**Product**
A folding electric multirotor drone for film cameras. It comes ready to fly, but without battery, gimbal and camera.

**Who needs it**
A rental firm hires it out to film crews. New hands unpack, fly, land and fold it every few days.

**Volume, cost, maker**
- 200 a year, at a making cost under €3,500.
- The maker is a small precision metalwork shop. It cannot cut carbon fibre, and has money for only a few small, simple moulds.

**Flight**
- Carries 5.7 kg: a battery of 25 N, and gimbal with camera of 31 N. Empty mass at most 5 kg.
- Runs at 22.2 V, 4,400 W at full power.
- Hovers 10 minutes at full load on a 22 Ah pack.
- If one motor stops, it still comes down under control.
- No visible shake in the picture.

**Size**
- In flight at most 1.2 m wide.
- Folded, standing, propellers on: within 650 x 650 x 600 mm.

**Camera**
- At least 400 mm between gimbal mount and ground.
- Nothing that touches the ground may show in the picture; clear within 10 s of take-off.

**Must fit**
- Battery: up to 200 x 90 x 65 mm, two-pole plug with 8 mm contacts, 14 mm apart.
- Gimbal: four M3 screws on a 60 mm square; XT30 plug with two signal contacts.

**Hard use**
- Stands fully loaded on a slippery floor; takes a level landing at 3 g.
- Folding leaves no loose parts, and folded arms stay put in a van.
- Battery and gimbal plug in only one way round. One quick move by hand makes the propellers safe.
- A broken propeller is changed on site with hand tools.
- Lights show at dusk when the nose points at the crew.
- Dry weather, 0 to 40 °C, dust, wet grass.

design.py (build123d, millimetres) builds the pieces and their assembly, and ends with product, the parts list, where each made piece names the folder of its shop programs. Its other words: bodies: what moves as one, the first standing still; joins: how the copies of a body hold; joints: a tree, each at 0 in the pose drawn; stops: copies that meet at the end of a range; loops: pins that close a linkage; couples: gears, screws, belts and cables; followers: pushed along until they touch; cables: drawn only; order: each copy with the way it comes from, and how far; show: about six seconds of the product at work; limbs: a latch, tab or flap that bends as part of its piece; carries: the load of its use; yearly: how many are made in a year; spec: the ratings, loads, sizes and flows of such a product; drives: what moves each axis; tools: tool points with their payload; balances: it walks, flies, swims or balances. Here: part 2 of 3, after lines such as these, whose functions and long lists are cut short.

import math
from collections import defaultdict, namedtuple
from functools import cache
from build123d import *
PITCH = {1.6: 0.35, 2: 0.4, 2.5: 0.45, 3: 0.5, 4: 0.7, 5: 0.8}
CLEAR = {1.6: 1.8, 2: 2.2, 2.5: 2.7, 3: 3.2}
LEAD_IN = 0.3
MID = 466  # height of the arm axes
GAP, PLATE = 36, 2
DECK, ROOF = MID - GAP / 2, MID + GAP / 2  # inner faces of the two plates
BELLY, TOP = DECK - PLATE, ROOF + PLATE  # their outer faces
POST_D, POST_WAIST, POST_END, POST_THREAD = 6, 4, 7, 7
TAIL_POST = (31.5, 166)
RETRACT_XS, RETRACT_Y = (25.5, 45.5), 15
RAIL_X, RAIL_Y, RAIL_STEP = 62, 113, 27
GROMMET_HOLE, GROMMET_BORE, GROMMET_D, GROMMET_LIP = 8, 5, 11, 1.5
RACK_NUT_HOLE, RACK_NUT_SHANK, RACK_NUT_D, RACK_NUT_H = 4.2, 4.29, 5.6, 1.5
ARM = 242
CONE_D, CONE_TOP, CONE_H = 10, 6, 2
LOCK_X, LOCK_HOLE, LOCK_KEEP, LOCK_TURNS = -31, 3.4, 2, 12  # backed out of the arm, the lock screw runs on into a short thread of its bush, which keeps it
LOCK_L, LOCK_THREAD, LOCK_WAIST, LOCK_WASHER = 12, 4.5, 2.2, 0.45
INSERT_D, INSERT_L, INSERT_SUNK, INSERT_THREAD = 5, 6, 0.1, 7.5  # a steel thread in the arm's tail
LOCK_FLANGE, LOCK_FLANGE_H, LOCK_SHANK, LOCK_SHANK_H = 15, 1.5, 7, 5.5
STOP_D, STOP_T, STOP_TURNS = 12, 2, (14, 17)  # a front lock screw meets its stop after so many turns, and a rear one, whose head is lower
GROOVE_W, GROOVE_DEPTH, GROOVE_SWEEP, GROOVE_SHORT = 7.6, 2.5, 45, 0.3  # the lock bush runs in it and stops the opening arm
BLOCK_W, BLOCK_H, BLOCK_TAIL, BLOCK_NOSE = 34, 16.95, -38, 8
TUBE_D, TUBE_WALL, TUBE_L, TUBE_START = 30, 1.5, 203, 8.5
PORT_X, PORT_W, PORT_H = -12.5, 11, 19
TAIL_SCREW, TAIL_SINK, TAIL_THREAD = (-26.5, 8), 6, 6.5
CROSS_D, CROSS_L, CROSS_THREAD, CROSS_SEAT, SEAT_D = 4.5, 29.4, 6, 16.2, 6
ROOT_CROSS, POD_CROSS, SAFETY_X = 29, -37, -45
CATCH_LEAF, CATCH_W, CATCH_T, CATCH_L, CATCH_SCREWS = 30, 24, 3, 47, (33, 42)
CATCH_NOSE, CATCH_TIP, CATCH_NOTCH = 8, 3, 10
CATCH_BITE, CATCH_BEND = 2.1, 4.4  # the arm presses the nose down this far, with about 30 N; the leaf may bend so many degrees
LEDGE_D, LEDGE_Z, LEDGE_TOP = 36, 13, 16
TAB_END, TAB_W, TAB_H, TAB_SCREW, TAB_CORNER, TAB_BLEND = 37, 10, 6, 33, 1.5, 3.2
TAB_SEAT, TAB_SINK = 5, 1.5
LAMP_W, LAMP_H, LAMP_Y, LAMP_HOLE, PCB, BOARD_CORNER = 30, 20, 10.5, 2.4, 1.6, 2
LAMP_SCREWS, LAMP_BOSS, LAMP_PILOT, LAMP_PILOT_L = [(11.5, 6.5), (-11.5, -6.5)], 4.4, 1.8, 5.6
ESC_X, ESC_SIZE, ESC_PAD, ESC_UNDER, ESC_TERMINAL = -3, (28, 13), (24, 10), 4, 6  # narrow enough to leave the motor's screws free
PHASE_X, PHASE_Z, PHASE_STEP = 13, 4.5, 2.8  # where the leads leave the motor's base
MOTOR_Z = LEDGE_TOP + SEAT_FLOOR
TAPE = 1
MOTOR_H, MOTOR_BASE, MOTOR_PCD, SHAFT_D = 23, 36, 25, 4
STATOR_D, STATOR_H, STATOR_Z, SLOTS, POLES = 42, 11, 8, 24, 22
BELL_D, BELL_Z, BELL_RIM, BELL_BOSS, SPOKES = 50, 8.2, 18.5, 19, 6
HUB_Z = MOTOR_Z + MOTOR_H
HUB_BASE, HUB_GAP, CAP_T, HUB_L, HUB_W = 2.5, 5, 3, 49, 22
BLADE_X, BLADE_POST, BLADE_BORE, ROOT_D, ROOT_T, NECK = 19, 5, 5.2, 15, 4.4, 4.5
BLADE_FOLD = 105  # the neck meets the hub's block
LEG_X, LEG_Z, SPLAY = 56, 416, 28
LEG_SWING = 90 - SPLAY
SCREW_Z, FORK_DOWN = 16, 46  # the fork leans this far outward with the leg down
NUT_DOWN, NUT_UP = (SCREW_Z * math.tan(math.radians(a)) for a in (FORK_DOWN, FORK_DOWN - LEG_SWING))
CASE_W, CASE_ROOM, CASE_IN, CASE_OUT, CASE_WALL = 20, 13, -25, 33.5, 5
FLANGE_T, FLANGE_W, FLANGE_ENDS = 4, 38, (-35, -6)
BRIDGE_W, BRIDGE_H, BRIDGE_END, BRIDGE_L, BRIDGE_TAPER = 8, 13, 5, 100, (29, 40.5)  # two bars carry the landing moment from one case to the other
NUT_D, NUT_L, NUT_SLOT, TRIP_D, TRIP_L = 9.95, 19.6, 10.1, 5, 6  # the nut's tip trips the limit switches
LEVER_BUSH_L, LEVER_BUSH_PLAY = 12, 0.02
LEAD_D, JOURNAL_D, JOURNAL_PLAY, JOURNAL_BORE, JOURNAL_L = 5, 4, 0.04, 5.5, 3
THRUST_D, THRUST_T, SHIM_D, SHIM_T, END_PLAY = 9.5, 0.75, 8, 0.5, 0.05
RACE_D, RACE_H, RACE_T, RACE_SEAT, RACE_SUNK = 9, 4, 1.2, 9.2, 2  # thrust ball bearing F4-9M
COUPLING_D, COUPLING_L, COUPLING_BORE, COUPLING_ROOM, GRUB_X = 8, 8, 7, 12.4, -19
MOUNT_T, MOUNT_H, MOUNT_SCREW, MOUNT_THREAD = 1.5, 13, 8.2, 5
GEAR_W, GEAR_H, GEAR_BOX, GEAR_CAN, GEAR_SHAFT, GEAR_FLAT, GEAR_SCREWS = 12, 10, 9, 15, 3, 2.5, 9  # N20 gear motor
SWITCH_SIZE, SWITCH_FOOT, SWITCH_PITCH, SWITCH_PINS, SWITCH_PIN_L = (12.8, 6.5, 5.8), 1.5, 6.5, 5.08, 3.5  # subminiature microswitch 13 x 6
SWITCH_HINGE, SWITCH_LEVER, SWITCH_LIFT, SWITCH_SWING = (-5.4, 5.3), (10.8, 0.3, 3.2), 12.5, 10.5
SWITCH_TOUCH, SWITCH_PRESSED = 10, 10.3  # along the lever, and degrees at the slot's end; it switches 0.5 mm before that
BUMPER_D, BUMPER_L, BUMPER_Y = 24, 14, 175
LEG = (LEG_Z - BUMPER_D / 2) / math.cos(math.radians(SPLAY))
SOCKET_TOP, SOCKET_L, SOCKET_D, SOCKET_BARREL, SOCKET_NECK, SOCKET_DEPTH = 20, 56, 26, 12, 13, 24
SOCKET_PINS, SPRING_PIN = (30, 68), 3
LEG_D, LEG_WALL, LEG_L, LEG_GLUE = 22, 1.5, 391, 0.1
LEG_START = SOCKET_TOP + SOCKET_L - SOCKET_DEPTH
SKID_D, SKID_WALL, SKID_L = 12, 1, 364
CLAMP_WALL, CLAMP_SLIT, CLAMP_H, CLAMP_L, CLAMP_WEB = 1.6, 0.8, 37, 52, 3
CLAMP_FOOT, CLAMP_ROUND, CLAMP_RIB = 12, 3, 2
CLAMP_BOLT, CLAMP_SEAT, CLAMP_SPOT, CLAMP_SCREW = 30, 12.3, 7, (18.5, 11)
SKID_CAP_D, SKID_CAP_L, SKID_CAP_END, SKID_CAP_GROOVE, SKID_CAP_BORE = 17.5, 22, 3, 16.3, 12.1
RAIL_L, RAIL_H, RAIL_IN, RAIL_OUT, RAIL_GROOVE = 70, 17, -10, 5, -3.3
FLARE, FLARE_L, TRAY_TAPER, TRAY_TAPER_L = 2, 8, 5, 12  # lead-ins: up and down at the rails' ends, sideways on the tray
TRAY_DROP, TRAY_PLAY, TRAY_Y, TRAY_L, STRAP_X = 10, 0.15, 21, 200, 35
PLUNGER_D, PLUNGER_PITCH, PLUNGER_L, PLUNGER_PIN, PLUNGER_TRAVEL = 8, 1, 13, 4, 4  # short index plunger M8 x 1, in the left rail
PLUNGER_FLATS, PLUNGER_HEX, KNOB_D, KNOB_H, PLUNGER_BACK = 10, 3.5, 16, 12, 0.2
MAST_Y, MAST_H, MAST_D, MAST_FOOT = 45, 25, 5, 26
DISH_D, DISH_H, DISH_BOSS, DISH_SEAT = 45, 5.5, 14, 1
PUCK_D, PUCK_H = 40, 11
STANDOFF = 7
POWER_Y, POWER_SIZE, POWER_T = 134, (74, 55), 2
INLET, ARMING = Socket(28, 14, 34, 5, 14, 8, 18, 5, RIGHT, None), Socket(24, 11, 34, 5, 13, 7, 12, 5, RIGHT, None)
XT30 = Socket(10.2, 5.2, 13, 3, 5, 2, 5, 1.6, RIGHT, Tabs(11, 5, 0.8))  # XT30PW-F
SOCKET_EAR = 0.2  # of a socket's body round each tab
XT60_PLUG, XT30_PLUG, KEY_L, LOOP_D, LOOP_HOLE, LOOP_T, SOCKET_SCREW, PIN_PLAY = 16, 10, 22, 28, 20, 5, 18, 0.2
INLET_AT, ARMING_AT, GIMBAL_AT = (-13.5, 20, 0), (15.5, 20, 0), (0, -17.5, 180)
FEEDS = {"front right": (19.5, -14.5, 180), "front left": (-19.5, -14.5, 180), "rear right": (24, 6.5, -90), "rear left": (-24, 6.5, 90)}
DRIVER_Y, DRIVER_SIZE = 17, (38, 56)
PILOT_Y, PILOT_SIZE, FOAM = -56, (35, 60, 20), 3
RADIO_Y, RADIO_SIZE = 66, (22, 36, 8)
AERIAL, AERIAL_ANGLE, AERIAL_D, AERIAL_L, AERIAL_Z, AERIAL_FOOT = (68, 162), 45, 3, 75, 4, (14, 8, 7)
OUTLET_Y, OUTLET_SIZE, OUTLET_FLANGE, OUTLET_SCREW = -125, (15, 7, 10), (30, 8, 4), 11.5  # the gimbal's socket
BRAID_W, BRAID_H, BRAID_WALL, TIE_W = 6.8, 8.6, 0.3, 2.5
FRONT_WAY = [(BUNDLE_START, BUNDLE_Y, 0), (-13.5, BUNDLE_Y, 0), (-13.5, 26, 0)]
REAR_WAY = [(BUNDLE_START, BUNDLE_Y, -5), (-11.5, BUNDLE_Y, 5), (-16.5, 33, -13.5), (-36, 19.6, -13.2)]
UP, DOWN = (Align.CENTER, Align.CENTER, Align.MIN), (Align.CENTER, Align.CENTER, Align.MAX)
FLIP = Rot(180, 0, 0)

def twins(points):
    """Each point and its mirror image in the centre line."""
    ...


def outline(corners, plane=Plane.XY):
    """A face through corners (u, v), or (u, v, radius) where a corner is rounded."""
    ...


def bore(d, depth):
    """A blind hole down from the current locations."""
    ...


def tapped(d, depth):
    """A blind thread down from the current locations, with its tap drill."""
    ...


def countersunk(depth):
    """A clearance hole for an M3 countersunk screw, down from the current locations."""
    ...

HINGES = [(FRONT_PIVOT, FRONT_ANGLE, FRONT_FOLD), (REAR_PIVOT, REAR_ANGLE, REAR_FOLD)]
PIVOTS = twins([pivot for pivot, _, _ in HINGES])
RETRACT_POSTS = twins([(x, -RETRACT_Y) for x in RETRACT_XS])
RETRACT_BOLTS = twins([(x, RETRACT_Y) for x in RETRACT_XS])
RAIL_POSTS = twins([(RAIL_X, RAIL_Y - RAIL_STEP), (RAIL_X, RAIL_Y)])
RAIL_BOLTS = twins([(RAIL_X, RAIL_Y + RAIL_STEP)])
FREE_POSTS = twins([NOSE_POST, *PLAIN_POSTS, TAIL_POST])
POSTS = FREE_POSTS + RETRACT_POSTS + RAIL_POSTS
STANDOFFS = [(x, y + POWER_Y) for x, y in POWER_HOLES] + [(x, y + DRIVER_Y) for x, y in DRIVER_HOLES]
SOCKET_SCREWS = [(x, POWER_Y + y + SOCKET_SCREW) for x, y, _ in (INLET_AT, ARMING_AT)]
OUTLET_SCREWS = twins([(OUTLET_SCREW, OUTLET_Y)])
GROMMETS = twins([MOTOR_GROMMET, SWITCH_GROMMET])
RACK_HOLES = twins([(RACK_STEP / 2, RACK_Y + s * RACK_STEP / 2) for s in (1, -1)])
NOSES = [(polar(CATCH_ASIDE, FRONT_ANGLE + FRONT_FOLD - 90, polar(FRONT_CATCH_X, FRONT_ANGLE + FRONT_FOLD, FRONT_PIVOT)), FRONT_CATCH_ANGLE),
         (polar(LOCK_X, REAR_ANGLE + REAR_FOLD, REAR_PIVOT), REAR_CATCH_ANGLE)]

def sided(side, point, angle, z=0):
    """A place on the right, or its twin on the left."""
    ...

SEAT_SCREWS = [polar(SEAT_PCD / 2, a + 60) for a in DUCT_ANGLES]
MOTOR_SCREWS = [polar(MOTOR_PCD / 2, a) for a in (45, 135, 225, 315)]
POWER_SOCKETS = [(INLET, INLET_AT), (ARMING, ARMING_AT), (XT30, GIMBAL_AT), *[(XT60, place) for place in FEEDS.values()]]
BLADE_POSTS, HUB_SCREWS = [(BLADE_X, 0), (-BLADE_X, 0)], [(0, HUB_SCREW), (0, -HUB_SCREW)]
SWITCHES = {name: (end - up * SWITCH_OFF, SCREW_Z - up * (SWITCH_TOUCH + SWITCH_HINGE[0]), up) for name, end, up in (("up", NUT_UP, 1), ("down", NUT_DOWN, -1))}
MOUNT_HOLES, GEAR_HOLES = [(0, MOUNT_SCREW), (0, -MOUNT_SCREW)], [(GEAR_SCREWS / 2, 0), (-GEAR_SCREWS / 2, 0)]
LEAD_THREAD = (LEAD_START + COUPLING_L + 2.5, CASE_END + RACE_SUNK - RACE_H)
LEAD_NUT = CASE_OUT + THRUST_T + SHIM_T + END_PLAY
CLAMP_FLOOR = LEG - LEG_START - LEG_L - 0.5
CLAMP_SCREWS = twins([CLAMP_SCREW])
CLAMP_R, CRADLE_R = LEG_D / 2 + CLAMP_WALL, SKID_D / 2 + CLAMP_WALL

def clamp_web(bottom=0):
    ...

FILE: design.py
def make_skid_clamp():
    """A tee, slit down to the skid; its screws draw it shut on both tubes. The skid lies along x, the leg along y."""
    with BuildPart() as clamp:
        revolve(outline([(0, CLAMP_FOOT), (CLAMP_R, CLAMP_FOOT, CLAMP_ROUND), (CLAMP_R, CLAMP_H), (0, CLAMP_H)]), Axis.Y)
        Cylinder(CRADLE_R, CLAMP_L, rotation=(0, 90, 0))
        extrude(clamp_web(), CLAMP_WEB, both=True)
        with Locations(Pos(0, CLAMP_BOLT, CLAMP_R), Pos(0, CLAMP_BOLT, -CLAMP_R) * FLIP):
            bore(CLAMP_SPOT, CLAMP_R - CLAMP_SEAT)
        revolve(outline([(0, CLAMP_FLOOR), (LEG_D / 2, CLAMP_FLOOR), (LEG_D / 2, CLAMP_H - LEAD_IN), (LEG_D / 2 + LEAD_IN, CLAMP_H), (0, CLAMP_H)]), Axis.Y, mode=Mode.SUBTRACT)
        Cylinder(SKID_D / 2, CLAMP_L, rotation=(0, 90, 0), mode=Mode.SUBTRACT)
        Box(CLAMP_L, CLAMP_H, CLAMP_SLIT, align=(Align.CENTER, Align.MIN, Align.CENTER), mode=Mode.SUBTRACT)
        with Locations((0, CLAMP_BOLT)):
            Hole(CLEAR[3] / 2)
        with Locations(*CLAMP_SCREWS):
            Hole(CLEAR[2.5] / 2)
    return clamp.part


def make_skid():
    with BuildPart() as skid:
        Cylinder(SKID_D / 2, SKID_L)
        Hole(SKID_D / 2 - SKID_WALL)
        with Locations(*[Pos(0, 0, s * BUMPER_Y) * Rot(90, 0, 0) for s in (1, -1)]):
            Hole(SPRING_PIN / 2)
    return skid.part


SKID_CAP_SEAT = SKID_CAP_END + SKID_L / 2 - BUMPER_Y  # from the cap's closed end to the bumper's middle
SKID_CAP_SHAPE = [(SKID_CAP_D / 2 - 1, 0), (SKID_CAP_D / 2, 1), (SKID_CAP_D / 2, SKID_CAP_SEAT - BUMPER_L / 2), (SKID_CAP_GROOVE / 2, SKID_CAP_SEAT - BUMPER_L / 2),
                  (SKID_CAP_GROOVE / 2, SKID_CAP_SEAT + BUMPER_L / 2), (SKID_CAP_D / 2, SKID_CAP_SEAT + BUMPER_L / 2), (SKID_CAP_D / 2, SKID_CAP_L - 1), (SKID_CAP_D / 2 - 1, SKID_CAP_L)]


def make_skid_cap():
    """A spring pin under the bumper holds it on the skid."""
    with BuildPart() as cap:
        revolve(outline([(0, 0), *SKID_CAP_SHAPE, (SKID_CAP_BORE / 2 + LEAD_IN, SKID_CAP_L), (SKID_CAP_BORE / 2, SKID_CAP_L - LEAD_IN), (SKID_CAP_BORE / 2, SKID_CAP_END), (0, SKID_CAP_END)], Plane.XZ))
        with Locations(Pos(0, 0, SKID_CAP_SEAT) * Rot(90, 0, 0)):
            Hole(SPRING_PIN / 2)
    return cap.part


def make_bumper():
    inner, lip, h = SKID_CAP_GROOVE / 2 - 0.1, SKID_CAP_D / 2 + 0.8, BUMPER_L / 2
    with BuildPart() as bumper:
        with BuildSketch(Plane.XZ):
            with BuildLine():
                Polyline((lip, h), (inner, h), (inner, -h), (lip, -h))
                ThreePointArc((lip, -h), (BUMPER_D / 2, 0), (lip, h))
            make_face()
        revolve()
    return bumper.part


# ======== Battery tray
TRAY_W = RAIL_X + RAIL_GROOVE - 0.2
TRAY_LOCK_Y = -RAIL_STEP / 2  # from the rail's middle; the left rail is turned about


def make_battery_tray():
    """Takes a 6S pack of up to 200 x 90 x 65 on its edge, strapped under it through the slots; so the folded front pods clear it."""
    start, shoulder, end = RAIL_Y - RAIL_L / 2, RAIL_Y + RAIL_L / 2, TRAY_Y + TRAY_L
    half = [(30, TRAY_Y, 8), (30, start - 2, 5), (TRAY_W - TRAY_TAPER, start + 2, 3), (TRAY_W, start + 2 + TRAY_TAPER_L, 8), (TRAY_W, shoulder),
            (TRAY_W + 6, shoulder, 1), (TRAY_W + 6, shoulder + 12, 4), (44, shoulder + 24, 8), (44, end, 8)]
    with BuildPart() as tray:
        extrude(outline(half + [(-x, *rest) for x, *rest in reversed(half)]), PLATE, dir=(0, 0, 1))
        with BuildSketch():
            with Locations(*twins([(STRAP_X, 100), (STRAP_X, 190), (23, 48)])):
                SlotOverall(26, 4, rotation=90)
            with Locations((0, 108), (0, 178)):
                RectangleRounded(46, 50, 10)
            with Locations(*twins([(TRAY_W, RAIL_Y - TRAY_LOCK_Y)])):
                SlotCenterToCenter(2 * PLUNGER_TRAVEL, PLUNGER_PIN + 0.2)
            with Locations(*twins([(TRAY_W + 1.2, shoulder - 1.2)])):
                Circle(1.75)  # corner relief
        extrude(amount=PLATE, mode=Mode.SUBTRACT)
    return tray.part


RAIL_HOLES = [(0, k * RAIL_STEP) for k in (-1, 0, 1)]
TRAY_Z, RAIL_SLOT = RAIL_H - TRAY_DROP - PLATE / 2, PLATE + 2 * TRAY_PLAY  # the groove's middle and width
GROOVE_SIDE = [(s * (RAIL_L / 2 - y), RAIL_SLOT / 2 + z) for s, y, z in ((-1, 0, FLARE), (-1, FLARE_L, 0), (1, FLARE_L, 0), (1, 0, FLARE))]


def make_tray_rail():
    """Flared at both ends, so that it serves on either side."""
    with BuildPart() as rail:
        with BuildSketch():
            with Locations(((RAIL_IN + RAIL_OUT) / 2, 0)):
                RectangleRounded(RAIL_OUT - RAIL_IN, RAIL_L, 1)
            with Locations(*RAIL_HOLES):
                Circle(CLEAR[3] / 2, mode=Mode.SUBTRACT)
        extrude(amount=RAIL_H)
        groove = outline([(s * y, TRAY_Z + s * z) for s in (1, -1) for y, z in GROOVE_SIDE], Plane.YZ.offset(RAIL_GROOVE))
        extrude(groove, -RAIL_IN, dir=(-1, 0, 0), mode=Mode.SUBTRACT)
        with Locations(Pos(RAIL_OUT, TRAY_LOCK_Y, TRAY_Z) * Rot(0, 90, 0)):
            bore(PLUNGER_D, RAIL_OUT - RAIL_IN)
    return rail.part


# ======== GPS
MAST_SHAPE = [(MAST_FOOT / 2, 0), (MAST_FOOT / 2, 1.5), (MAST_D / 2 + 2, 3), (MAST_D / 2, 6), (MAST_D / 2, MAST_H - LEAD_IN), (MAST_D / 2 - LEAD_IN, MAST_H)]
DISH_SHAPE = [(DISH_D / 2, 0), (DISH_D / 2, 1.5), (DISH_BOSS / 2 + 1, 2.5), (DISH_BOSS / 2 - 2, DISH_H)]


def make_gps_mast():
    with BuildPart() as mast:
        revolve(outline([(0, 0), *MAST_SHAPE, (0, MAST_H)], Plane.XZ))
        with Locations(Pos(0, 0, MAST_H), FLIP):
            tapped(3, POST_THREAD)
    return mast.part


def make_gps_dish():
    """Lies on its flat top."""
    with BuildPart() as dish:
        revolve(outline([(0, 0), *DISH_SHAPE, (0, DISH_H)], Plane.XZ))
        with Locations((0, 0, DISH_H)):
            bore(MAST_D + 0.1, DISH_SEAT)
        with Locations(FLIP):
            countersunk(DISH_H)
    return dish.part


# ======== Bought parts
def make_motor_base():
    with BuildPart() as base:
        revolve(outline([(4.5, 0), (MOTOR_BASE / 2, 0), (MOTOR_BASE / 2, 4.5), (9, 5.5), (7.5, STATOR_Z), (6.5, STATOR_Z), (6.5, BELL_RIM), (4.5, BELL_RIM),
                         (4.5, BELL_RIM - 4), (3.7, BELL_RIM - 4), (3.7, 6), (4.5, 6)], Plane.XZ))
        with Locations(*MOTOR_SCREWS):
            Hole(1.5)
        with Locations((PHASE_X, 0)):
            Box(MOTOR_BASE, 3 * PHASE_STEP + 0.6, STATOR_Z, align=(Align.MIN, Align.CENTER, Align.MIN), mode=Mode.SUBTRACT)  # the phase leads come out sideways
    return base.part


def make_motor_stator():
    with BuildPart() as stator:
        with BuildSketch(Plane.XY.offset(STATOR_Z)):
            Circle(STATOR_D / 2)
            Circle(STATOR_D / 2 - 1.2, mode=Mode.SUBTRACT)
            with PolarLocations(STATOR_D / 2, SLOTS, start_angle=180 / SLOTS):
                Rectangle(4, 1.2, mode=Mode.SUBTRACT)
            with PolarLocations(15.5, SLOTS):
                Rectangle(9.5, 1.6)
            Circle(11.5)
            Circle(6.5, mode=Mode.SUBTRACT)
        extrude(amount=STATOR_H)
        with Locations((0, 0, STATOR_Z + STATOR_H / 2)):
            with PolarLocations(15.4, SLOTS):
                Box(5.4, 3, STATOR_H + 1.6)  # coils
    return stator.part


def make_motor_bearing():
    with BuildPart() as bearing:
        revolve(outline([(SHAFT_D / 2 + 0.02, 0), (2.8, 0), (2.8, 0.3), (3.9, 0.3), (3.9, 0), (4.5, 0), (4.5, 4), (3.9, 4), (3.9, 3.7), (2.8, 3.7), (2.8, 4), (SHAFT_D / 2 + 0.02, 4)], Plane.XZ))
    return bearing.part


def make_motor_bell():
    """The spoked top with the shaft and its retaining ring."""
    r, boss, shaft = BELL_D / 2, BELL_BOSS / 2, SHAFT_D / 2
    with BuildPart() as bell:
        revolve(outline([(0, 0.5), (shaft, 0.5), (shaft, 1.3), (2.8, 1.3), (2.8, 1.95), (shaft, 1.95), (shaft, BELL_RIM + 0.05), (2.8, BELL_RIM + 0.05), (2.8, 19.4), (boss, 19.4), (boss + 1, 20.2), (r - 1.5, 20.2),
                         (r - 1.5, BELL_RIM), (r, BELL_RIM), (r, 20), (r - 1, 21.2), (boss, MOTOR_H - 0.4), (boss, MOTOR_H), (shaft, MOTOR_H), (shaft, MOTOR_H + 4), (0, MOTOR_H + 4)], Plane.XZ))
        with PolarLocations(0, SPOKES):
            add(vent(), mode=Mode.SUBTRACT)
        with Locations(*[(*p, MOTOR_H) for p in HUB_SCREWS]):
            bore(3, 5)
    return bell.part


def vent():
    return Solid.extrude(outline([(11, -3.5, 1.5), (20.2, -9.3, 2), (23, 0, 12), (20.2, 9.3, 2), (11, 3.5, 1.5)], Plane.XY.offset(BELL_RIM + 1)), (0, 0, 6))


def make_motor_ring():
    """The steel ring with its magnets."""
    with BuildPart() as ring:
        with BuildSketch(Plane.XY.offset(BELL_Z)):
            Circle(BELL_D / 2)
            Circle(BELL_D / 2 - 1.5, mode=Mode.SUBTRACT)
            with PolarLocations(STATOR_D / 2 + 1.5, POLES):
                Rectangle(2.3, 4.6)
        extrude(amount=BELL_RIM - BELL_Z)
    return ring.part


ESC_BACK, ESC_FRONT, ESC_SIDE = ESC_X - ESC_SIZE[0] / 2, ESC_X + ESC_SIZE[0] / 2, ESC_SIZE[1] / 2


def make_esc():
    """Hangs from its heat spreader, which is z = 0."""
    layer = (ESC_UNDER - PCB) / 2
    with BuildPart() as esc:
        with Locations((ESC_X, 0)):
            Box(*ESC_PAD, layer, align=DOWN)
        with Locations((ESC_X, 0, -layer)):
            with GridLocations(7.5, 5.4, 3, 2):
                Box(6, 5, layer, align=DOWN)  # six transistors
        with Locations((ESC_X, 0, PCB - ESC_UNDER)):
            Box(*ESC_SIZE, PCB, align=DOWN)
        with Locations(*[(ESC_BACK + 2, s * (ESC_SIDE - 2.75), -ESC_UNDER) for s in (1, -1)]):
            Box(4, 5.5, ESC_TERMINAL, align=DOWN)  # supply terminals
        with Locations(*[(ESC_FRONT - 1.5, k * PHASE_STEP, -ESC_UNDER) for k in (-1, 0, 1)]):
            Box(3, 2.2, ESC_TERMINAL, align=DOWN)  # phase terminals
        with Locations(*[(ESC_X, s * (ESC_SIDE - 1), -ESC_UNDER) for s in (1, -1)]):
            Box(4, 2, 3, align=DOWN)  # signal and lamp terminals
        with Locations((ESC_X, 0, 0.1 - ESC_UNDER - 4)):
            Cylinder(4, 16, rotation=(0, 90, 0))  # capacitor
    return esc.part


def make_pad(w, length, t):
    with BuildPart() as pad:
        Box(w, length, t, align=UP)
    return pad.part


def make_gear_motor():
    end = -GEAR_BOX - GEAR_CAN
    with BuildPart() as motor:
        Box(GEAR_W, GEAR_H, 1.5, align=DOWN)
        with Locations((0, 0, 1 - GEAR_BOX)):
            Box(GEAR_W, GEAR_H, 1, align=DOWN)
        with Locations((GEAR_W / 2 - 1.1, 1.1 - GEAR_H / 2, -0.5), (1.1 - GEAR_W / 2, GEAR_H / 2 - 1.1, -0.5)):
            Cylinder(1, GEAR_BOX - 1, align=DOWN)
        with Locations((-1.8, -1.8, 0.8 - GEAR_BOX)):
            Cylinder(2.9, 3.2, align=UP)  # a middle gear
        Cylinder(2, 0.8, align=UP)
        Cylinder(GEAR_SHAFT / 2 + 0.03, 4, mode=Mode.SUBTRACT)
        with Locations(*GEAR_HOLES):
            Cylinder(0.8, 4, mode=Mode.SUBTRACT)
        with BuildSketch(Plane.XY.offset(-GEAR_BOX)):
            Circle(GEAR_W / 2)
            Rectangle(GEAR_W + 1, GEAR_H, mode=Mode.INTERSECT)
        extrude(amount=-GEAR_CAN)
        with Locations((0, 0, end)):
            Cylinder(2.5, 1, align=DOWN)
        with Locations((-4, 0, end), (4, 0, end)):
            Box(0.4, 1.8, 3, align=DOWN)  # terminals
    return motor.part


def make_gear_shaft():
    with BuildPart() as shaft:
        with Locations((0, 0, -4.5)):
            Cylinder(GEAR_SHAFT / 2, 14.5, align=UP)
        with Locations((GEAR_FLAT - GEAR_SHAFT / 2, 0, 1)):
            Box(GEAR_SHAFT, GEAR_SHAFT, 10, align=(Align.MIN, Align.CENTER, Align.MIN), mode=Mode.SUBTRACT)
        with BuildSketch(Plane.XY.offset(-4.5)):
            Circle(3.3)
            with PolarLocations(3.5, 22):
                Rectangle(0.9, 0.5)  # teeth of the last gear
        extrude(amount=2.8)
    return shaft.part


def make_thrust_race():
    """The bearing's housing washer; its caged balls are drawn as one ring"""
    with BuildPart() as race:
        Cylinder(RACE_D / 2, RACE_T, align=UP)
        with Locations((0, 0, RACE_H / 2)):
            Cylinder(RACE_D / 2 - 0.4, RACE_H - 2 * RACE_T)
        Hole(JOURNAL_D / 2 + 0.1)
    return race.part


SWITCH_TOP, SWITCH_BUTTON = SWITCH_SIZE[1] - SWITCH_FOOT, -1.5


def make_switch_case():
    """The origin lies between its screws; the lever is at +y."""
    with BuildPart() as case:
        with Locations((0, SWITCH_TOP)):
            Box(*SWITCH_SIZE, align=(Align.CENTER, Align.MAX, Align.CENTER))
        chamfer(case.edges().filter_by(Axis.Z), 0.4)
        with GridLocations(SWITCH_PITCH, 1, 2, 1):
            Hole(1)
        with Locations((SWITCH_BUTTON, SWITCH_TOP)):
            Box(2.5, 5.6, 1.7, mode=Mode.SUBTRACT)  # the button's guide
        with Locations(SWITCH_HINGE):
            Cylinder(0.65, SWITCH_LEVER[2] + 0.2, mode=Mode.SUBTRACT)
        with Locations(*[(k * SWITCH_PINS, -SWITCH_FOOT) for k in (-1, 0, 1)]):
            Box(0.5, SWITCH_PIN_L, 1.2, align=(Align.CENTER, Align.MAX, Align.CENTER))  # common, make and break terminals
    return case.part


def make_switch_lever():
    """Lies along x from its hinge, with the button under it."""
    with BuildPart() as lever:
        Cylinder(0.6, SWITCH_LEVER[2])
        Box(*SWITCH_LEVER, align=(Align.MIN, Align.CENTER, Align.CENTER))
        with Locations(Pos(SWITCH_BUTTON - SWITCH_HINGE[0], 0) * Rot(90, 0, 0)):
            Cylinder(0.8, 2.1, align=UP)
    return lever.part


def make_plunger_body():
    with BuildPart() as body:
        Cylinder(PLUNGER_D / 2, PLUNGER_L, align=DOWN)
        chamfer(body.edges().group_by(Axis.Z)[0], 0.6 * PLUNGER_PITCH)
        with BuildSketch():
            RegularPolygon(PLUNGER_FLATS / 2, 6, major_radius=False)
        extrude(amount=PLUNGER_HEX)
        Hole(PLUNGER_PIN / 2 + 0.03)
    return body.part


def make_plunger_pin():
    """With its knob; the spring lies in the body."""
    pin, tip, low, r = PLUNGER_PIN / 2, -PLUNGER_L - PLUNGER_TRAVEL, PLUNGER_HEX + 0.3, KNOB_D / 2
    with BuildPart() as plunger:
        revolve(outline([(0, tip), (pin - LEAD_IN, tip), (pin, tip + LEAD_IN), (pin, low), (0.6 * r, low), (0.6 * r, low + 0.3 * KNOB_H, 4), (r, low + 0.6 * KNOB_H, 2),
                         (r, low + KNOB_H, 3), (0, low + KNOB_H)], Plane.XZ))
    return plunger.part


def make_flight_controller():
    w, length, h = PILOT_SIZE
    with BuildPart() as case:
        Box(w, length, h, align=UP)
        fillet(case.edges().filter_by(Axis.Z), 3)
        chamfer(case.edges().group_by(Axis.Z)[-1], 1)
        with Locations((0, length / 2 + 1.5, 11), (0, -length / 2 - 1.5, 11)):
            Box(26, 3, 14)  # keyed sockets
    return case.part


def make_receiver():
    with BuildPart() as case:
        Box(*RADIO_SIZE, align=UP)
        chamfer(case.edges().group_by(Axis.Z)[-1], 1)
    return case.part


def make_gps_puck():
    with BuildPart() as puck:
        revolve(outline([(0, 0), (PUCK_D / 2, 0, 1), (PUCK_D / 2 - 0.5, PUCK_H, 6), (0, PUCK_H)], Plane.XZ))
    return puck.part


def keyed_section(kind):
    """Of a socket or its plug, across y; two cut corners on the minus side let them mate only one way round."""
    w, cut = kind.w / 2, kind.h / 4
    corners = [(-w, 0), (w - cut, 0), (w, cut), (w, kind.h - cut), (w - cut, kind.h), (-w, kind.h)]
    return outline([(-kind.plus * x, z) for x, z in corners], Plane.XZ)


def contacts(kind, y):
    return [Pos(s * kind.pitch / 2, y, kind.h / 2) * Rot(-90, 0, 0) for s in (1, -1)]


def make_socket(kind, screwed=False):
    """Stands on the board over its solder pins, and faces +y."""
    with BuildPart() as socket:
        extrude(Pos(0, -kind.back) * keyed_section(kind), kind.length, dir=(0, 1, 0))
        with GridLocations(kind.pitch, 1, 2, 1):
            Cylinder(kind.pin / 2, POWER_T + 1, align=DOWN)
        if kind.tabs:
            ear = kind.tabs.d + 2 * SOCKET_EAR
            with Locations((0, kind.tabs.ahead)):
                Box(kind.tabs.pitch + ear, ear, kind.h / 2, align=UP)
                with GridLocations(kind.tabs.pitch, 1, 2, 1):
                    Cylinder(kind.tabs.d / 2, POWER_T + 1, align=DOWN)
        with Locations(*contacts(kind, kind.length - kind.back)):
            bore(kind.contact, kind.depth)
        if screwed:
            with Locations(Pos(0, SOCKET_SCREW) * FLIP):
                bore(3, POST_THREAD)
    return socket.part


def make_plug(kind, length):
    """Its face is y = 0; the shroud that takes the socket's nose is left out"""
    with BuildPart() as plug:
        extrude(keyed_section(kind), length, dir=(0, 1, 0))
        with Locations(*contacts(kind, 0)):
            Cylinder(kind.contact / 2, kind.depth - 1, align=DOWN)
    return plug.part


def make_arming_key():
    """A finger through its loop pulls it out aft."""
    with BuildPart() as key:
        add(make_plug(ARMING, KEY_L))
        with BuildSketch(Plane.XY.offset(ARMING.h / 2)):
            with Locations((0, KEY_L + LOOP_HOLE / 2 + 1)):
                Circle(LOOP_D / 2)
                Circle(LOOP_HOLE / 2, mode=Mode.SUBTRACT)
        extrude(amount=LOOP_T / 2, both=True)
    return key.part


def make_gimbal_socket():
    """Its flange lies on the lower plate, and its mouth looks down through it."""
    with BuildPart() as socket:
        Box(*OUTLET_FLANGE, align=UP)
        with BuildSketch(Plane.XY.offset(-PLATE)):
            RectangleRounded(*OUTLET_SIZE[:2], 1.5)
        extrude(amount=OUTLET_SIZE[2])
        with GridLocations(2 * OUTLET_SCREW, 1, 2, 1):
            Hole(1.5)
        with Locations(Pos(0, 0, -PLATE) * FLIP):
            with Locations((-4.5, 0), (XT30.pitch - 4.5, 0)):
                bore(XT30.contact, XT30.depth)
            with Locations((5, 1), (5, -1)):
                bore(1, XT30.depth)
    return socket.part


def braid(corners, *fan):
    """Fans out of the root's port through sections (centre, heading, width, height), and is gathered by a tie at the last of the corners."""
    rows = [((PORT_X, BLOCK_W / 2 - 0.1, 0), (0, 1, 0), PORT_W - 0.6, PORT_H - 0.8), *fan, (corners[-1], Vector(corners[-1]) - Vector(corners[-2]), BRAID_W, BRAID_H)]
    planes = [Plane(centre, x_dir=Vector(heading).cross(Z.cross(Vector(heading))), z_dir=heading) for centre, heading, _, _ in rows]
    with BuildPart() as sleeve:
        for wall, mode in ((0, Mode.ADD), (BRAID_WALL, Mode.SUBTRACT)):
            for plane, (_, _, w, h) in zip(planes, rows):
                with BuildSketch(plane):
                    SlotOverall(h - 2 * wall, w - 2 * wall)
            loft(mode=mode)
        with BuildSketch(planes[-1].offset(-0.5)):
            SlotOverall(BRAID_H + 2 * BRAID_WALL, BRAID_W + 2 * BRAID_WALL)
            SlotOverall(BRAID_H - BRAID_WALL, BRAID_W - BRAID_WALL, mode=Mode.SUBTRACT)
        extrude(amount=-TIE_W)
    return sleeve.part


def make_front_braid():
    return braid(FRONT_WAY, ((-13.2, 19.5, 0), (0, 1, 0), 8.2, 12.5), ((-13.5, 23, 0), (0, 1, 0), BRAID_W, BRAID_H))


def make_left_braid():
    return braid(REAR_WAY, ((-15.5, 21.2, -4.8), (-0.5, 0.8, -0.3), 9, 15), ((-20.5, 24.2, -9.3), (-0.85, 0.25, -0.4), 8.2, 12), ((-26.5, 24.4, -12.2), (-0.95, -0.2, -0.25), 7.4, 9.6),
                 ((-32, 22.3, -13.2), (-0.82, -0.57, 0), BRAID_W, BRAID_H))


def make_right_braid():
    with BuildPart() as sleeve:
        add(mirror(make_left_braid(), Plane.XZ, mode=Mode.PRIVATE))
    return sleeve.part


def make_servo_plug():
    with BuildPart() as plug:
        Box(8, 2.6, 13, align=UP)
        with Locations((0, 1.3, 6.5)):
            Box(6.4, 0.6, 6, mode=Mode.SUBTRACT)
        with Locations((0, 0, 13)):
            with GridLocations(2.54, 1, 3, 1):
                Box(1, 1, 6, align=DOWN, mode=Mode.SUBTRACT)
    return plug.part


def make_screw(kind, d, length, captive=False):
    """ISO 4762 cap, ISO 7380 button, ISO 10642 countersunk, ISO 4026 set screw, or a pan head tapping screw; a captive one has a waist behind its thread."""
    r, tip = d / 2, d / 8
    cap = {1.6: 1.5, 2: 1.9, 2.5: 2.25, 3: 2.75}.get(d, d)
    head, key = {"cap": ([(r, 0), (cap, 0), (cap, 0.9 * d), (cap - 0.1 * d, d)], 0.8 * d),
                 "button": ([(r, 0), (0.95 * d, 0), (0.95 * d, 0.1 * d), (0.78 * d, 0.34 * d), (0.45 * d, 0.55 * d)], 0.64 * d),
                 "sunk": ([(r, -0.62 * d), (1.12 * d, 0)], 0.66 * d),
                 "set": ([(r, 0)], 0.5 * d),
                 "pan": ([(r, 0), (0.95 * d, 0), (0.95 * d, 0.45 * d), (0.62 * d, 0.8 * d)], 0.6 * d)}[kind]
    if captive:
        head = [(r, LOCK_THREAD - length), (LOCK_WAIST / 2, LOCK_THREAD - length), (LOCK_WAIST / 2, 0), *head[1:]]
    with BuildPart() as screw:
        revolve(outline([(0, -length), (r - tip, -length), (r, tip - length), *head, (0, head[-1][1])], Plane.XZ))
        with BuildSketch(Plane.XY.offset(head[-1][1])):
            RegularPolygon(key / 2, 6, major_radius=False)
        extrude(amount=-0.42 * d, mode=Mode.SUBTRACT)
    return screw.part


def make_hexagon(d, flats, height, collar=0):
    """A nut, a nut with a nylon collar, or a standoff."""
    with BuildPart() as nut:
        with BuildSketch():
            RegularPolygon(flats / 2, 6, major_radius=False, rotation=30)
        extrude(amount=height)
        if collar:
            Cylinder(flats / 2 - 0.2, height + collar, align=UP)
        Hole(d / 2)
    return nut.part


def make_ring(inner, outer, height):
    with BuildPart() as ring:
        Cylinder(outer / 2, height, align=UP)
        Hole(inner / 2)
    return ring.part


def make_rack_nut():
    """Its knurled shank broaches its own seat in the plate; the knurl is drawn at its mean diameter"""
    with BuildPart() as nut:
        Cylinder(RACK_NUT_D / 2, RACK_NUT_H, align=UP)
        Cylinder(RACK_NUT_SHANK / 2, RACK_NUT_H, align=DOWN)
        Hole(1.5)
    return nut.part


def make_o_ring(inner, cord):
    with BuildPart() as ring:
        Torus((inner + cord) / 2, cord / 2)
    return ring.part

def make_grommet():
    r, lip, hole = GROMMET_BORE / 2, GROMMET_D / 2, GROMMET_HOLE / 2
    with BuildPart() as grommet:
        revolve(outline([(r, -GROMMET_LIP, 0.5), (lip, -GROMMET_LIP, 1), (lip, 0), (hole, 0), (hole, PLATE), (lip, PLATE), (lip, PLATE + GROMMET_LIP, 1), (r, PLATE + GROMMET_LIP, 0.5)], Plane.XZ))
    return grommet.part


def make_flanged_bush(inner, outer, length, flange, t):
    with BuildPart() as bush:
        revolve(outline([(inner / 2, t - length), (outer / 2 - LEAD_IN, t - length), (outer / 2, t - length + 0.5), (outer / 2, 0), (flange / 2, 0), (flange / 2, t), (inner / 2, t)], Plane.XZ))
    return bush.part


def make_dowel(d, length):
    with BuildPart() as pin:
        Cylinder(d / 2, length, align=UP)
        chamfer(pin.edges().filter_by(GeomType.CIRCLE), d / 10)
    return pin.part


def make_spring_pin(length):
    with BuildPart() as pin:
        Cylinder(SPRING_PIN / 2, length)
        chamfer(pin.edges().filter_by(GeomType.CIRCLE), 0.3)
        Hole(SPRING_PIN / 2 - 0.6)
        with Locations((0, -SPRING_PIN / 2)):
            Box(0.36, SPRING_PIN, length, mode=Mode.SUBTRACT)
    return pin.part


# ======== Where each copy stands, what it moves with, and how it gets there
PLACES, BODIES = defaultdict(list), defaultdict(list, frame=[])
JOINS, JOINTS, STOPS, LOOPS, COUPLES, LIMBS, FOLLOWERS, DRIVES, CABLES = [], [], [], [], [], [], [], [], []
WORLD, X, Y, Z = Location(), Vector(1, 0, 0), Vector(0, 1, 0), Vector(0, 0, 1)


def at(place, *point):
    return (place * Pos(*point)).position


def way(place, direction):
    return (place * Pos(direction)).position - place.position


def fit(piece, place, body="frame"):
    PLACES[piece].append(place)
    BODIES[body].append(f"{piece}-{len(PLACES[piece])}")
    return BODIES[body][-1]


def put(copies, direction=None, travel=0):
    step = {"put": [copies] if isinstance(copies, str) else list(copies)}
    return step | ({"from": direction, "travel": travel} if travel else {})


def drive_in(piece, places, body="frame", travel=20):
    """One step for copies that all go in along their own axis."""
    return put([fit(piece, p, body) for p in places], way(places[0], Z), travel)


def group(name, steps, direction, travel):
    return [{"group": name, "steps": steps}, put("@" + name, direction, travel)]


def spots(points, z, place=WORLD, turn=WORLD):
    return [place * Pos(*p, z) * turn for p in points]


def motor_half(name, arm, half, piece, rotor):
    """A pod half with its seat, motor and speed controller."""
    base = half * Pos(0, 0, MOTOR_Z)
    seat, shell = fit("Motor seat", half * Pos(0, 0, LEDGE_TOP), arm), fit(piece, half, arm)
    fixed = [fit("Motor base", base, arm), fit("Motor stator", base, arm), *[fit("Motor bearing", base * Pos(0, 0, z), arm) for z in (2, BELL_RIM - 4)]]
    turning = [fit("Motor bell", rotor * Pos(0, 0, MOTOR_Z), name), fit("Motor magnet ring", rotor * Pos(0, 0, MOTOR_Z), name)]
    tape, esc = fit("Thermal tape", half * Pos(ESC_X, 0, LEDGE_TOP - TAPE), arm), fit("Speed controller", half * Pos(0, 0, LEDGE_TOP - TAPE), arm)
    JOINS.extend([[tape, seat, "glue"], [esc, tape, "glue"]])
    JOINTS.append({"name": name, "type": "hinge", "on": arm, "moves": name, "at": base.position, "axis": Z})
    DRIVES.append({"joint": name, "by": [fixed[1], turning[1]], "rated": 0.41, "peak": 0.6, "speed": 8660 * 6})  # the motor's 17 and 25 A; a hover at 10 kg takes 0.29 N m, 12 A, at 5,600 rpm
    out = way(half, Z)
    steps = [put(seat), put(fixed + turning, out, 30), drive_in("Motor screw", spots(MOTOR_SCREWS, LEDGE_TOP, half, FLIP), arm), put(shell, -out, 30),
             drive_in("Seat screw", spots(SEAT_SCREWS, LEDGE_Z, half, FLIP), arm), put(tape, -out, 20), put(esc, -out, 20)]
    return shell, turning[0], steps


def propeller(name, rotor, anticlockwise):
    base, out = rotor * Pos(0, 0, HUB_Z), way(rotor, Z)
    hub = fit("Hub", base, name)
    blades, washers = [], []
    for k, turn in enumerate((0, 180), 1):
        post, body = base * Rot(0, 0, turn) * Pos(BLADE_X, 0, HUB_BASE), f"{name} blade {k}"
        upright = post * Pos(0, 0, ROOT_T / 2) * (WORLD if out.Z > 0 else FLIP)
        blades.append(fit("Blade CCW" if anticlockwise else "Blade CW", upright, body))
        washers.append(fit("Blade spring washer", post * Pos(0, 0, ROOT_T), name))
        JOINTS.append({"name": body, "type": "hinge", "on": name, "moves": body, "at": upright.position, "axis": Z, "range": [-BLADE_FOLD, BLADE_FOLD], "holds_by": [washers[-1], blades[-1]]})
        STOPS.extend({"joint": body, "at": end, "between": [blades[-1], hub]} for end in (-BLADE_FOLD, BLADE_FOLD))
    top = HUB_BASE + HUB_GAP + CAP_T
    steps = [put(hub), put(blades, out, 12), put(washers, out, 12), put(fit("Hub cap", base * Pos(0, 0, top - CAP_T), name), out, 12), drive_in("Blade screw", spots(BLADE_POSTS, top, base), name)]
    return [*group(name + " propeller", steps, out, 12), drive_in("Hub screw", spots(HUB_SCREWS, top, base), name)]


# name, side, hinge, side of the window and of the wire port in the arm's frame, angles of the upper and lower propeller, upper one anticlockwise
ARMS = [("front right", 1, HINGES[0], -1, 1, 105, 62, False), ("front left", -1, HINGES[0], 1, -1, 84, 112, True),
        ("rear right", 1, HINGES[1], -1, -1, 63, 100, True), ("rear left", -1, HINGES[1], 1, 1, 123, 82, False)]


def arm_frame(side, hinge):
    return sided(side, *hinge[:2], MID)


def arm_unit(title, side, hinge, window, port, upper, lower, anticlockwise):
    """Steps that build one arm and drop it on its pin, steps that lock it, and steps that fit its propellers."""
    arm, root, fold, front = title + " arm", arm_frame(side, hinge), side * hinge[2], hinge is HINGES[0]
    pod, halves = root * Pos(ARM, 0, 0), (WORLD, FLIP)
    tube = fit("Arm tube", root * Pos(TUBE_START, 0, 0), arm)
    roots = [fit("Root half " + hand, root * h, arm) for h, hand in zip(halves, "AB" if fold > 0 else "BA")]
    steps = [put(tube), drive_in("Cross pin", spots([(ROOT_CROSS, 0), (ARM + POD_CROSS, 0)], -CROSS_L / 2, root), arm, 35), put(roots[0], Z, 30), put(roots[1], -Z, 30)]
    for h, shell in zip(halves, roots):
        steps += [drive_in("Root screw", spots([TAIL_SCREW], BLOCK_H - TAIL_SINK, root * h), arm, 30), drive_in("Clamp screw", spots([(ROOT_CROSS, 0)], CROSS_SEAT, root * h), arm),
                  drive_in("Pivot bush", spots([(0, 0)], BLOCK_H, root * h), arm)]
        JOINS.append([steps[-1]["put"][0], shell, "press"])
        steps.append(drive_in("Friction ring", spots([(0, 0)], (BLOCK_H + GAP / 2) / 2, root * h), arm))

    steps.append(drive_in("Thread insert", spots([(LOCK_X, 0)], BLOCK_H - GROOVE_DEPTH - INSERT_SUNK - INSERT_L, root), arm))
    sleeve = fit("Front sleeve", root * halves[port < 0], arm) if front else fit("Rear sleeve " + title.split()[1], root, arm)
    steps.append({"put": [sleeve], "in_place": "threaded"})

    lamp = pod * Rot(-90 * window, 0, 0)
    lens = fit("Lens", lamp, arm)
    board = fit("LED board", lamp * Pos(0, 0, LAMP_Y - PCB), arm)
    steps_lamp = [put(lens), put(board, -way(lamp, Z), 15), drive_in("Lamp screw", spots(LAMP_SCREWS, LAMP_Y - PCB, lamp, FLIP), arm)]
    propellers, shells = [], []
    for level, h, angle, piece, spin in (("lower", FLIP, lower, "AB"[window < 0], not anticlockwise), ("upper", WORLD, upper, "AB"[window > 0], anticlockwise)):
        name, rotor = f"{title} {level} rotor", Pos(pod.position) * Rot(0, 0, angle) * h
        shell, bell, steps_half = motor_half(name, arm, pod * h, "Pod half " + piece, rotor)
        steps += [*group(name + " unit", steps_half, way(h, Z), 40), drive_in("Clamp screw", spots([(POD_CROSS, 0)], CROSS_SEAT, pod * h), arm)]
        if level == "lower":
            steps += group(title + " lamp", steps_lamp, Z, 30)
            JOINS.append([lens, shell, "glue"])
        shells.append(shell)
        propellers += propeller(name, rotor, spin)
        SPINS[name] = 1 if spin else -1
        # For folding, both blades point one way: the front upper ones along the arm and a little inward, the front lower ones square to it and outward once folded, the rear ones away from it.
        pointing = root.orientation.Z + ((180 - 4 * side if level == "upper" else -90 * side) if front else 0)
        PARKED.update({name: (pointing - 90 - angle + 180) % 360 - 180, name + " blade 1": 90, name + " blade 2": -90})
    # The safety bolt works in shear; its lock nut is only run up snug on the tube
    steps += [drive_in("Tab screw", spots([(TAB_SCREW, 0)], TAB_H - TAB_SINK, pod * halves[window > 0]), arm),
              drive_in("Safety bolt", spots([(SAFETY_X, 0)], TUBE_D / 2, lamp), arm, 45), drive_in("Lock nut M3", spots([(SAFETY_X, 0)], TUBE_D / 2, lamp * FLIP), arm)]

    lock, flange = title + " lock", root * Pos(LOCK_X, 0, TOP - MID + LOCK_FLANGE_H)
    screw = fit("Front lock screw" if front else "Rear lock screw", flange * Pos(0, 0, LOCK_WASHER), lock)
    bush, washer = fit("Lock bush", flange * FLIP * Pos(0, 0, LOCK_FLANGE_H)), fit("Lock washer", flange)
    stop = fit("Screw stop", flange)
    JOINS.append([stop, bush, "glue"])
    LOCK_BUSHES.append(bush)
    JOINTS.append({"name": lock, "type": "screw", "on": "frame", "moves": lock, "at": flange.position, "axis": Z, "pitch": PITCH[3], "range": [0, 360 * STOP_TURNS[not front]]})
    STOPS.extend({"joint": lock, "at": end, "between": [screw, mate]} for end, mate in ((0, washer), (360 * STOP_TURNS[not front], stop)))
    UNLOCKED[lock], FOLDED[title + " fold"] = 360 * LOCK_TURNS, fold
    ahead = {} if front else {name: value for name, value in (UNLOCKED | FOLDED).items() if name.startswith(title.replace("rear", "front"))}
    JOINTS.insert(0, {"name": title + " fold", "type": "hinge", "on": "frame", "moves": arm, "at": root.position, "axis": Z, "range": sorted([0, fold]),
                      "after": {**PARKED, lock: UNLOCKED[lock], **ahead}, "holds_by": [roots[0], bush]})
    STOPS.extend({"joint": title + " fold", "at": end, "between": pair} for end, pair in ((0, [roots[0], bush]), (fold, [shells[0], lower_plate])))

    mount = sided(side, *NOSES[not front], BELLY)
    leaf, holes = fit("Front catch" if front else "Rear catch", mount), [(x, 0) for x in CATCH_SCREWS]
    LIMBS.append({"name": title + " catch", "of": leaf, "box": [[-CATCH_NOSE, -CATCH_W, -2 * CATCH_T], [CATCH_LEAF, CATCH_W, 3 * CATCH_T]],
                  "at": at(mount, CATCH_LEAF, 0, 0), "axis": -way(mount, Y), "range": [0, CATCH_BEND]})
    FOLLOWERS.append({"joint": title + " catch", "between": [title + " catch", tube if front else roots[1]], "toward": -1})
    under, over = spots(holes, -CATCH_T, mount, FLIP), spots(holes, PLATE, mount)
    heads, nuts = (over, under) if front else (under, over)  # the low heads lie toward what passes: a front tube, or the tray
    steps_catch = [put(leaf, -Z, 15), drive_in("Catch screw", heads), drive_in("Lock nut M3", nuts)]
    return steps_catch + group(arm, steps, Z, 60), [put(washer, Z, 12), put(screw, Z, 12), put(stop, Z, 15)], propellers


def switch_frame(case, front, name):
    """A limit switch on the cheek that looks forward, which is the case's y = front."""
    x, z, up = SWITCHES[name]
    return case * Plane(origin=(x, front * (CASE_W + SWITCH_SIZE[2]) / 2, z), x_dir=(0, 0, up), z_dir=(0, 1, 0)).location


# name, side, turn about the vertical
LEGS = [("right", 1, WORLD), ("left", -1, Rot(0, 0, 180))]


def leg_unit(title, side, turn):
    """Steps that build one retract and lift it to the belly, steps that fit its switches, and steps that fit its leg."""
    case = turn * Pos(LEG_X, 0, LEG_Z)
    leg, nut, shaft = title + " leg", title + " nut", title + " lead screw"
    axis = case * Pos(0, 0, SCREW_Z) * Rot(0, 90, 0)  # z runs outward along the lead screw
    strut, across = case * Rot(0, -SPLAY, 0), case * Rot(90, 0, 0)
    outward, sideways, down_leg = way(case, X), way(across, Z), -way(strut, Z)
    housing, lever = fit("Retract case", case), fit("Leg lever", across * Rot(0, 0, SPLAY), leg)
    bush, pin = fit("Lever bush", across * Pos(0, 0, -LEVER_BUSH_L / 2), leg), fit("Leg pivot pin", across * Pos(0, 0, -CASE_W / 2))
    barrel = fit("Barrel nut", case * Pos(NUT_DOWN, 0, SCREW_Z) * Rot(90 * side, 0, 0) * Pos(0, 0, -NUT_L / 2), nut)
    journal, screw = fit("Lead screw bush", axis * Pos(0, 0, CASE_OUT)), fit("Lead screw", axis, shaft)
    bearing = [fit("Thrust bearing race", axis * Pos(0, 0, LEAD_THREAD[1] + RACE_H) * FLIP), fit("Thrust bearing washer", axis * Pos(0, 0, LEAD_THREAD[1]), shaft)]
    front = axis * Pos(0, 0, CASE_IN - MOUNT_T)
    motor = [fit("Gear motor", front), fit("Gear motor shaft", front, shaft)]
    steps = [put(housing), put(journal, outward, 10), put(bearing, -outward, 70),
             *group(title + " lever", [put(lever), put(bush, sideways, 15)], -Z, 45), put(pin, sideways, 25), put(barrel, -Y, 30), put(screw, -outward, 70),
             drive_in("Thrust shim", [axis * Pos(0, 0, LEAD_NUT - SHIM_T)], shaft, 10), drive_in("Lock nut M4", [axis * Pos(0, 0, LEAD_NUT)], shaft, 10),
             *group(title + " gear motor", [put(motor), put(fit("Motor plate", front), outward, 15), drive_in("Gear motor screw", spots(GEAR_HOLES, MOUNT_T, front))], -outward, 20),
             drive_in("Motor plate screw", spots(MOUNT_HOLES, 0, front, FLIP)), drive_in("Set screw", [axis * Pos(COUPLING_D / 2, 0, GRUB_X) * Rot(0, 90, 0)], shaft)]

    socket = fit("Leg socket", strut * Pos(0, 0, -SOCKET_TOP - SOCKET_L), leg)
    tube = fit("Leg tube", strut * Pos(0, 0, -LEG_START) * FLIP, leg)
    pins = [fit(piece, strut * Pos(0, 0, -s) * Rot(90, 0, 0), leg) for piece, s in zip(("Short spring pin", "Long spring pin"), SOCKET_PINS)]
    foot = strut * Pos(0, 0, -LEG) * Plane(origin=(0, 0, 0), x_dir=(0, 1, 0), z_dir=(1, 0, 0)).location
    clamps = [foot, foot * Rot(0, 180, 0)]
    clamp, skid = fit("Skid clamp", foot, leg), fit("Skid", foot * Rot(0, 90, 0), leg)
    strut_steps = [put(socket), put(tube, down_leg, 35), put(pins[1], sideways, 30), put(clamp, down_leg, 35), put(skid, way(foot, X), SKID_L),
                   drive_in("Leg bolt", spots([(0, CLAMP_BOLT)], CLAMP_SEAT, foot), leg, 40), drive_in("Lock nut M3", spots([(0, CLAMP_BOLT)], CLAMP_SEAT, clamps[1]), leg),
                   drive_in("Skid screw", spots(CLAMP_SCREWS, CLAMP_WEB, foot), leg), drive_in("Lock nut M2.5", spots(CLAMP_SCREWS, CLAMP_WEB, clamps[1]), leg)]
    for c in clamps:
        end = c * Rot(0, 90, 0) * Pos(0, 0, -SKID_L / 2 - SKID_CAP_END)
        seat = end * Pos(0, 0, SKID_CAP_SEAT)
        cap, cap_pin, bumper = fit("Skid cap", end, leg), fit("Short spring pin", seat * Rot(90, 0, 0), leg), fit("Bumper", seat, leg)
        strut_steps += [put(cap, -way(end, Z), 25), put(cap_pin, down_leg, 20), put(bumper, -way(end, Z), 25)]
        JOINS.extend([[cap_pin, skid, "press"], [bumper, cap, "press"]])
    JOINS.extend([[journal, housing, "press"], [bush, lever, "press"], [pin, housing, "press"], [tube, socket, "glue"], [pins[0], socket, "press"], [pins[0], lever, "press"], [pins[1], socket, "press"], [clamp, skid, "clamp"], [clamp, tube, "clamp"]])
    stroke = NUT_DOWN - NUT_UP
    JOINTS.extend([{"name": leg, "type": "hinge", "on": "frame", "moves": leg, "at": case.position, "axis": sideways, "range": [0, LEG_SWING], "lifted": True},
                   {"name": nut, "type": "slide", "on": "frame", "moves": nut, "at": at(axis, 0, 0, NUT_DOWN), "axis": -outward, "range": [0, stroke]},
                   {"name": shaft, "type": "hinge", "on": "frame", "moves": shaft, "at": axis.position, "axis": outward, "range": [0, 360 * stroke / PITCH[5]], "lifted": True}])
    STOPS.extend({"joint": nut, "at": end, "between": [barrel, housing]} for end in (0, stroke))
    LOOPS.append({"between": [leg, nut], "type": "slot", "at": at(axis, 0, 0, NUT_DOWN), "axis": sideways, "along": way(case * Rot(0, FORK_DOWN, 0), Z)})
    COUPLES.append({"follows": nut, "drive": shaft, "ratio": PITCH[5] / 360, "between": [barrel, screw]})
    DRIVES.append({"joint": shaft, "by": motor, "rated": 0.04, "peak": 0.1, "speed": 310 * 6})  # peak: at the 1 A where the retract board cuts off a blocked leg

    steps_switches = []
    for name, pressed in (("up", 0), ("down", SWITCH_PRESSED)):
        place, body = switch_frame(case, -side, name), f"{title} {name} switch"
        hinge = place * Pos(*SWITCH_HINGE)
        unit_parts = [fit("Limit switch", place), fit("Limit switch lever", hinge * Rot(0, 0, SWITCH_LIFT - pressed), body)]
        JOINTS.append({"name": body, "type": "hinge", "on": "frame", "moves": body, "at": hinge.position, "axis": -way(place, Z), "range": [-pressed, SWITCH_SWING - pressed]})
        FOLLOWERS.append({"joint": body, "between": [unit_parts[1], barrel], "toward": -1})
        steps_switches += [put(unit_parts, -Y, 15), drive_in("Switch screw", spots(twins([(SWITCH_PITCH / 2, 0)]), SWITCH_SIZE[2] / 2, place * (FLIP if side > 0 else WORLD)))]
    return group(title + " retract", steps, -Z, 30), steps_switches, [*group(leg, strut_steps, down_leg, 30), put(pins[0], sideways, 25)]


SPINS, PARKED, UNLOCKED, FOLDED, LOCK_BUSHES = {}, {}, {}, {}, []
lower_plate, top_plate = fit("Lower plate", Pos(0, 0, BELLY)), fit("Top plate", Pos(0, 0, ROOF))
rack_nuts = drive_in("Rack nut", spots(RACK_HOLES, DECK), travel=10)
ORDER = [put(lower_plate), rack_nuts, drive_in("Grommet", spots(GROMMETS, BELLY), travel=10), drive_in("Post", spots(POSTS, DECK), travel=10), drive_in("Button screw M3x8", spots(FREE_POSTS, BELLY, turn=FLIP)),
         drive_in("Pivot pin", spots(PIVOTS, DECK), travel=10), drive_in("Cone washer", spots(PIVOTS, BELLY, turn=FLIP)), drive_in("Pivot screw", spots(PIVOTS, BELLY - CONE_H, turn=FLIP)),
         drive_in("Standoff", spots(STANDOFFS, DECK)), drive_in("Standoff screw", spots(STANDOFFS, BELLY, turn=FLIP)),
         put(fit("Gimbal socket", Pos(0, OUTLET_Y, DECK)), Z, 40), drive_in("Gimbal socket screw", spots(OUTLET_SCREWS, BELLY, turn=FLIP))]
legs = [leg_unit(*row) for row in LEGS]
ORDER += [step for retract, _, _ in legs for step in retract]
BRIDGE_TOP, bridge_bolts = BELLY - FLANGE_T, RETRACT_POSTS + RETRACT_BOLTS
ORDER += [put([fit("Bridge bar", Pos(0, s * RETRACT_Y, BRIDGE_TOP)) for s in (1, -1)], -Z, 45),
          drive_in("Belly screw", spots([p for p in bridge_bolts if abs(p[0]) < BRIDGE_TAPER[0]], BRIDGE_TOP - BRIDGE_H, turn=FLIP), travel=45),
          drive_in("Bridge end screw", spots([p for p in bridge_bolts if abs(p[0]) > BRIDGE_TAPER[1]], BRIDGE_TOP - BRIDGE_END, turn=FLIP), travel=45),
          put([fit("Tray rail", Pos(s * RAIL_X, RAIL_Y, BELLY - RAIL_H) * Rot(0, 0, 90 - 90 * s)) for s in (1, -1)], -Z, 10),
          drive_in("Belly screw", spots(RAIL_POSTS + RAIL_BOLTS, BELLY - RAIL_H, turn=FLIP), travel=30), drive_in("Lock nut M3", spots(RETRACT_BOLTS + RAIL_BOLTS, DECK))]
ORDER += [step for _, switches, _ in legs for step in switches]

BOARD_TOP, DRIVER_TOP = DECK + STANDOFF + POWER_T, DECK + STANDOFF + PCB


def on_board(place):
    return Pos(place[0], POWER_Y + place[1], BOARD_TOP) * Rot(0, 0, place[2])


def mouth(kind, place):
    return on_board(place) * Pos(0, kind.length - kind.back)


power_board = fit("Power board", Pos(0, POWER_Y, DECK + STANDOFF))
sockets = [fit(piece, on_board(place)) for piece, (_, place) in zip(("Battery socket", "Arming socket", "XT30 socket", *["XT60 socket"] * len(FEEDS)), POWER_SOCKETS)]
foam, pilot = fit("Damping pad", Pos(0, PILOT_Y, DECK)), fit("Flight controller", Pos(0, PILOT_Y, DECK + FOAM))
radio_tape, radio = fit("Receiver tape", Pos(0, RADIO_Y, DECK)), fit("Receiver", Pos(0, RADIO_Y, DECK + TAPE))
ORDER += [put(fit("Board guard", Pos(0, POWER_Y, DECK)), Z, 40), *group("power unit", [put(power_board), put(sockets, Z, 20)], Z, 40),
          drive_in("Standoff screw", spots(STANDOFFS[:4], BOARD_TOP)), drive_in("Socket screw", spots(SOCKET_SCREWS, BELLY, turn=FLIP)),
          put(fit("Retract board", Pos(0, DRIVER_Y, DECK + STANDOFF)), Z, 40), drive_in("Standoff screw", spots(STANDOFFS[4:], DRIVER_TOP)), put([foam, radio_tape], Z, 40), put([pilot, radio], Z, 40)]
for side in (1, -1):
    stand = sided(side, AERIAL, AERIAL_ANGLE, DECK)
    aerial_foot, aerial = fit("Aerial foot", stand), fit("Aerial tube", stand * Pos(-AERIAL_FOOT[0] / 2, 0, AERIAL_Z) * Rot(0, 90, 0))
    ORDER += [put(aerial_foot, Z, 10), put(aerial, way(stand, X), 20)]
    JOINS += [[aerial_foot, lower_plate, "glue"], [aerial, aerial_foot, "glue"]]
arms = [arm_unit(*row) for row in ARMS]
ORDER += [step for built, _, _ in arms for step in built]
# Plugs are held by their sprung contacts and pulled by hand
for piece, socket, (kind, place) in zip(("XT30 plug", *["XT60 plug"] * len(FEEDS)), sockets[2:], POWER_SOCKETS[2:]):
    plug = fit(piece, mouth(kind, place))
    ORDER.append({"put": [plug], "path": [way(on_board(place), Y) * (kind.depth - 0.5), Z * 30]})
    JOINS.append([plug, socket, "press"])

dish_top = Pos(0, MAST_Y, TOP + MAST_H + DISH_H - DISH_SEAT)
mast, dish = fit("GPS mast", Pos(0, MAST_Y, TOP)), fit("GPS dish", dish_top * FLIP)
puck_tape, puck = fit("GPS tape", dish_top), fit("GPS puck", dish_top * Pos(0, 0, TAPE / 2))
ORDER += group("roof", [put(top_plate), put(LOCK_BUSHES, Z, 10), put(mast, Z, 10), drive_in("Button screw M3x8", spots([(0, MAST_Y)], ROOF, turn=FLIP)), put(dish, Z, 10),
                        drive_in("Dish screw", [dish_top]), put(puck_tape, Z, 10), put(puck, Z, 15)], Z, 20)
ORDER += [drive_in("Post screw", spots([p for p in POSTS if p[1] != TAIL_POST[1]], TOP)), drive_in("Button screw M3x8", spots(twins([TAIL_POST]), TOP)),
          drive_in("Cone washer", spots(PIVOTS, TOP)), drive_in("Pivot screw", spots(PIVOTS, TOP + CONE_H))]
ORDER += [step for _, lock, _ in arms for step in lock] + [step for _, _, strut in legs for step in strut] + [step for _, _, propellers in arms for step in propellers]

spare = Pos(26, -4, TOP + 12) * Rot(0, 128, 0)
lock_hole = Pos(-RAIL_X, RAIL_Y - TRAY_LOCK_Y, BELLY - RAIL_H + TRAY_Z) * Rot(0, -90, 0)  # z runs outward
plunger = lock_hole * Pos(0, 0, RAIL_GROOVE + PLUNGER_BACK + PLUNGER_L)
tray, spare_plug, key = fit("Battery tray", Pos(0, 0, BELLY - TRAY_DROP - PLATE), "tray"), fit("Servo plug", spare), fit("Arming key", mouth(ARMING, ARMING_AT))
tray_lock = [fit("Index plunger body", plunger), fit("Index plunger pin", plunger, "tray lock")]
plunger_nut = fit("Plunger nut", lock_hole * Pos(0, 0, RAIL_OUT))
ORDER += [put(tray, Y, 140), *group("tray lock", [put(tray_lock), put(plunger_nut, X, 20)], -X, 20), put(key, Y, 15), put(spare_plug, Z, 20)]
JOINS += [*[[bush, top_plate, "glue"] for bush in LOCK_BUSHES], [foam, lower_plate, "glue"], [pilot, foam, "glue"], [radio_tape, lower_plate, "glue"], [radio, radio_tape, "glue"],
          [puck_tape, dish, "glue"], [puck, puck_tape, "glue"], *[[socket, power_board, "solder"] for socket in sockets], [key, sockets[1], "press"],
          *[[nut, lower_plate, "press"] for nut in rack_nuts["put"]]]
JOINTS += [{"name": "tray lock", "type": "slide", "on": "frame", "moves": "tray lock", "at": plunger.position, "axis": -X, "range": [0, PLUNGER_TRAVEL]},
           {"name": "tray", "type": "slide", "on": "frame", "moves": "tray", "at": (0, RAIL_Y, BELLY - TRAY_DROP), "axis": Y, "range": [0, RAIL_L], "comes_out": True,
            "after": {"tray lock": PLUNGER_TRAVEL}, "holds_by": [tray_lock[1], tray]}]
STOPS.append({"joint": "tray", "at": 0, "between": [tray, "Tray rail-1"]})


# ======== Harness
RED, BLACK, WHITE = "#c0281e plastic", "black plastic", "white plastic"
PILOT_BACK, PILOT_FRONT = (PILOT_Y + s * (PILOT_SIZE[1] / 2 + 3) for s in (1, -1))
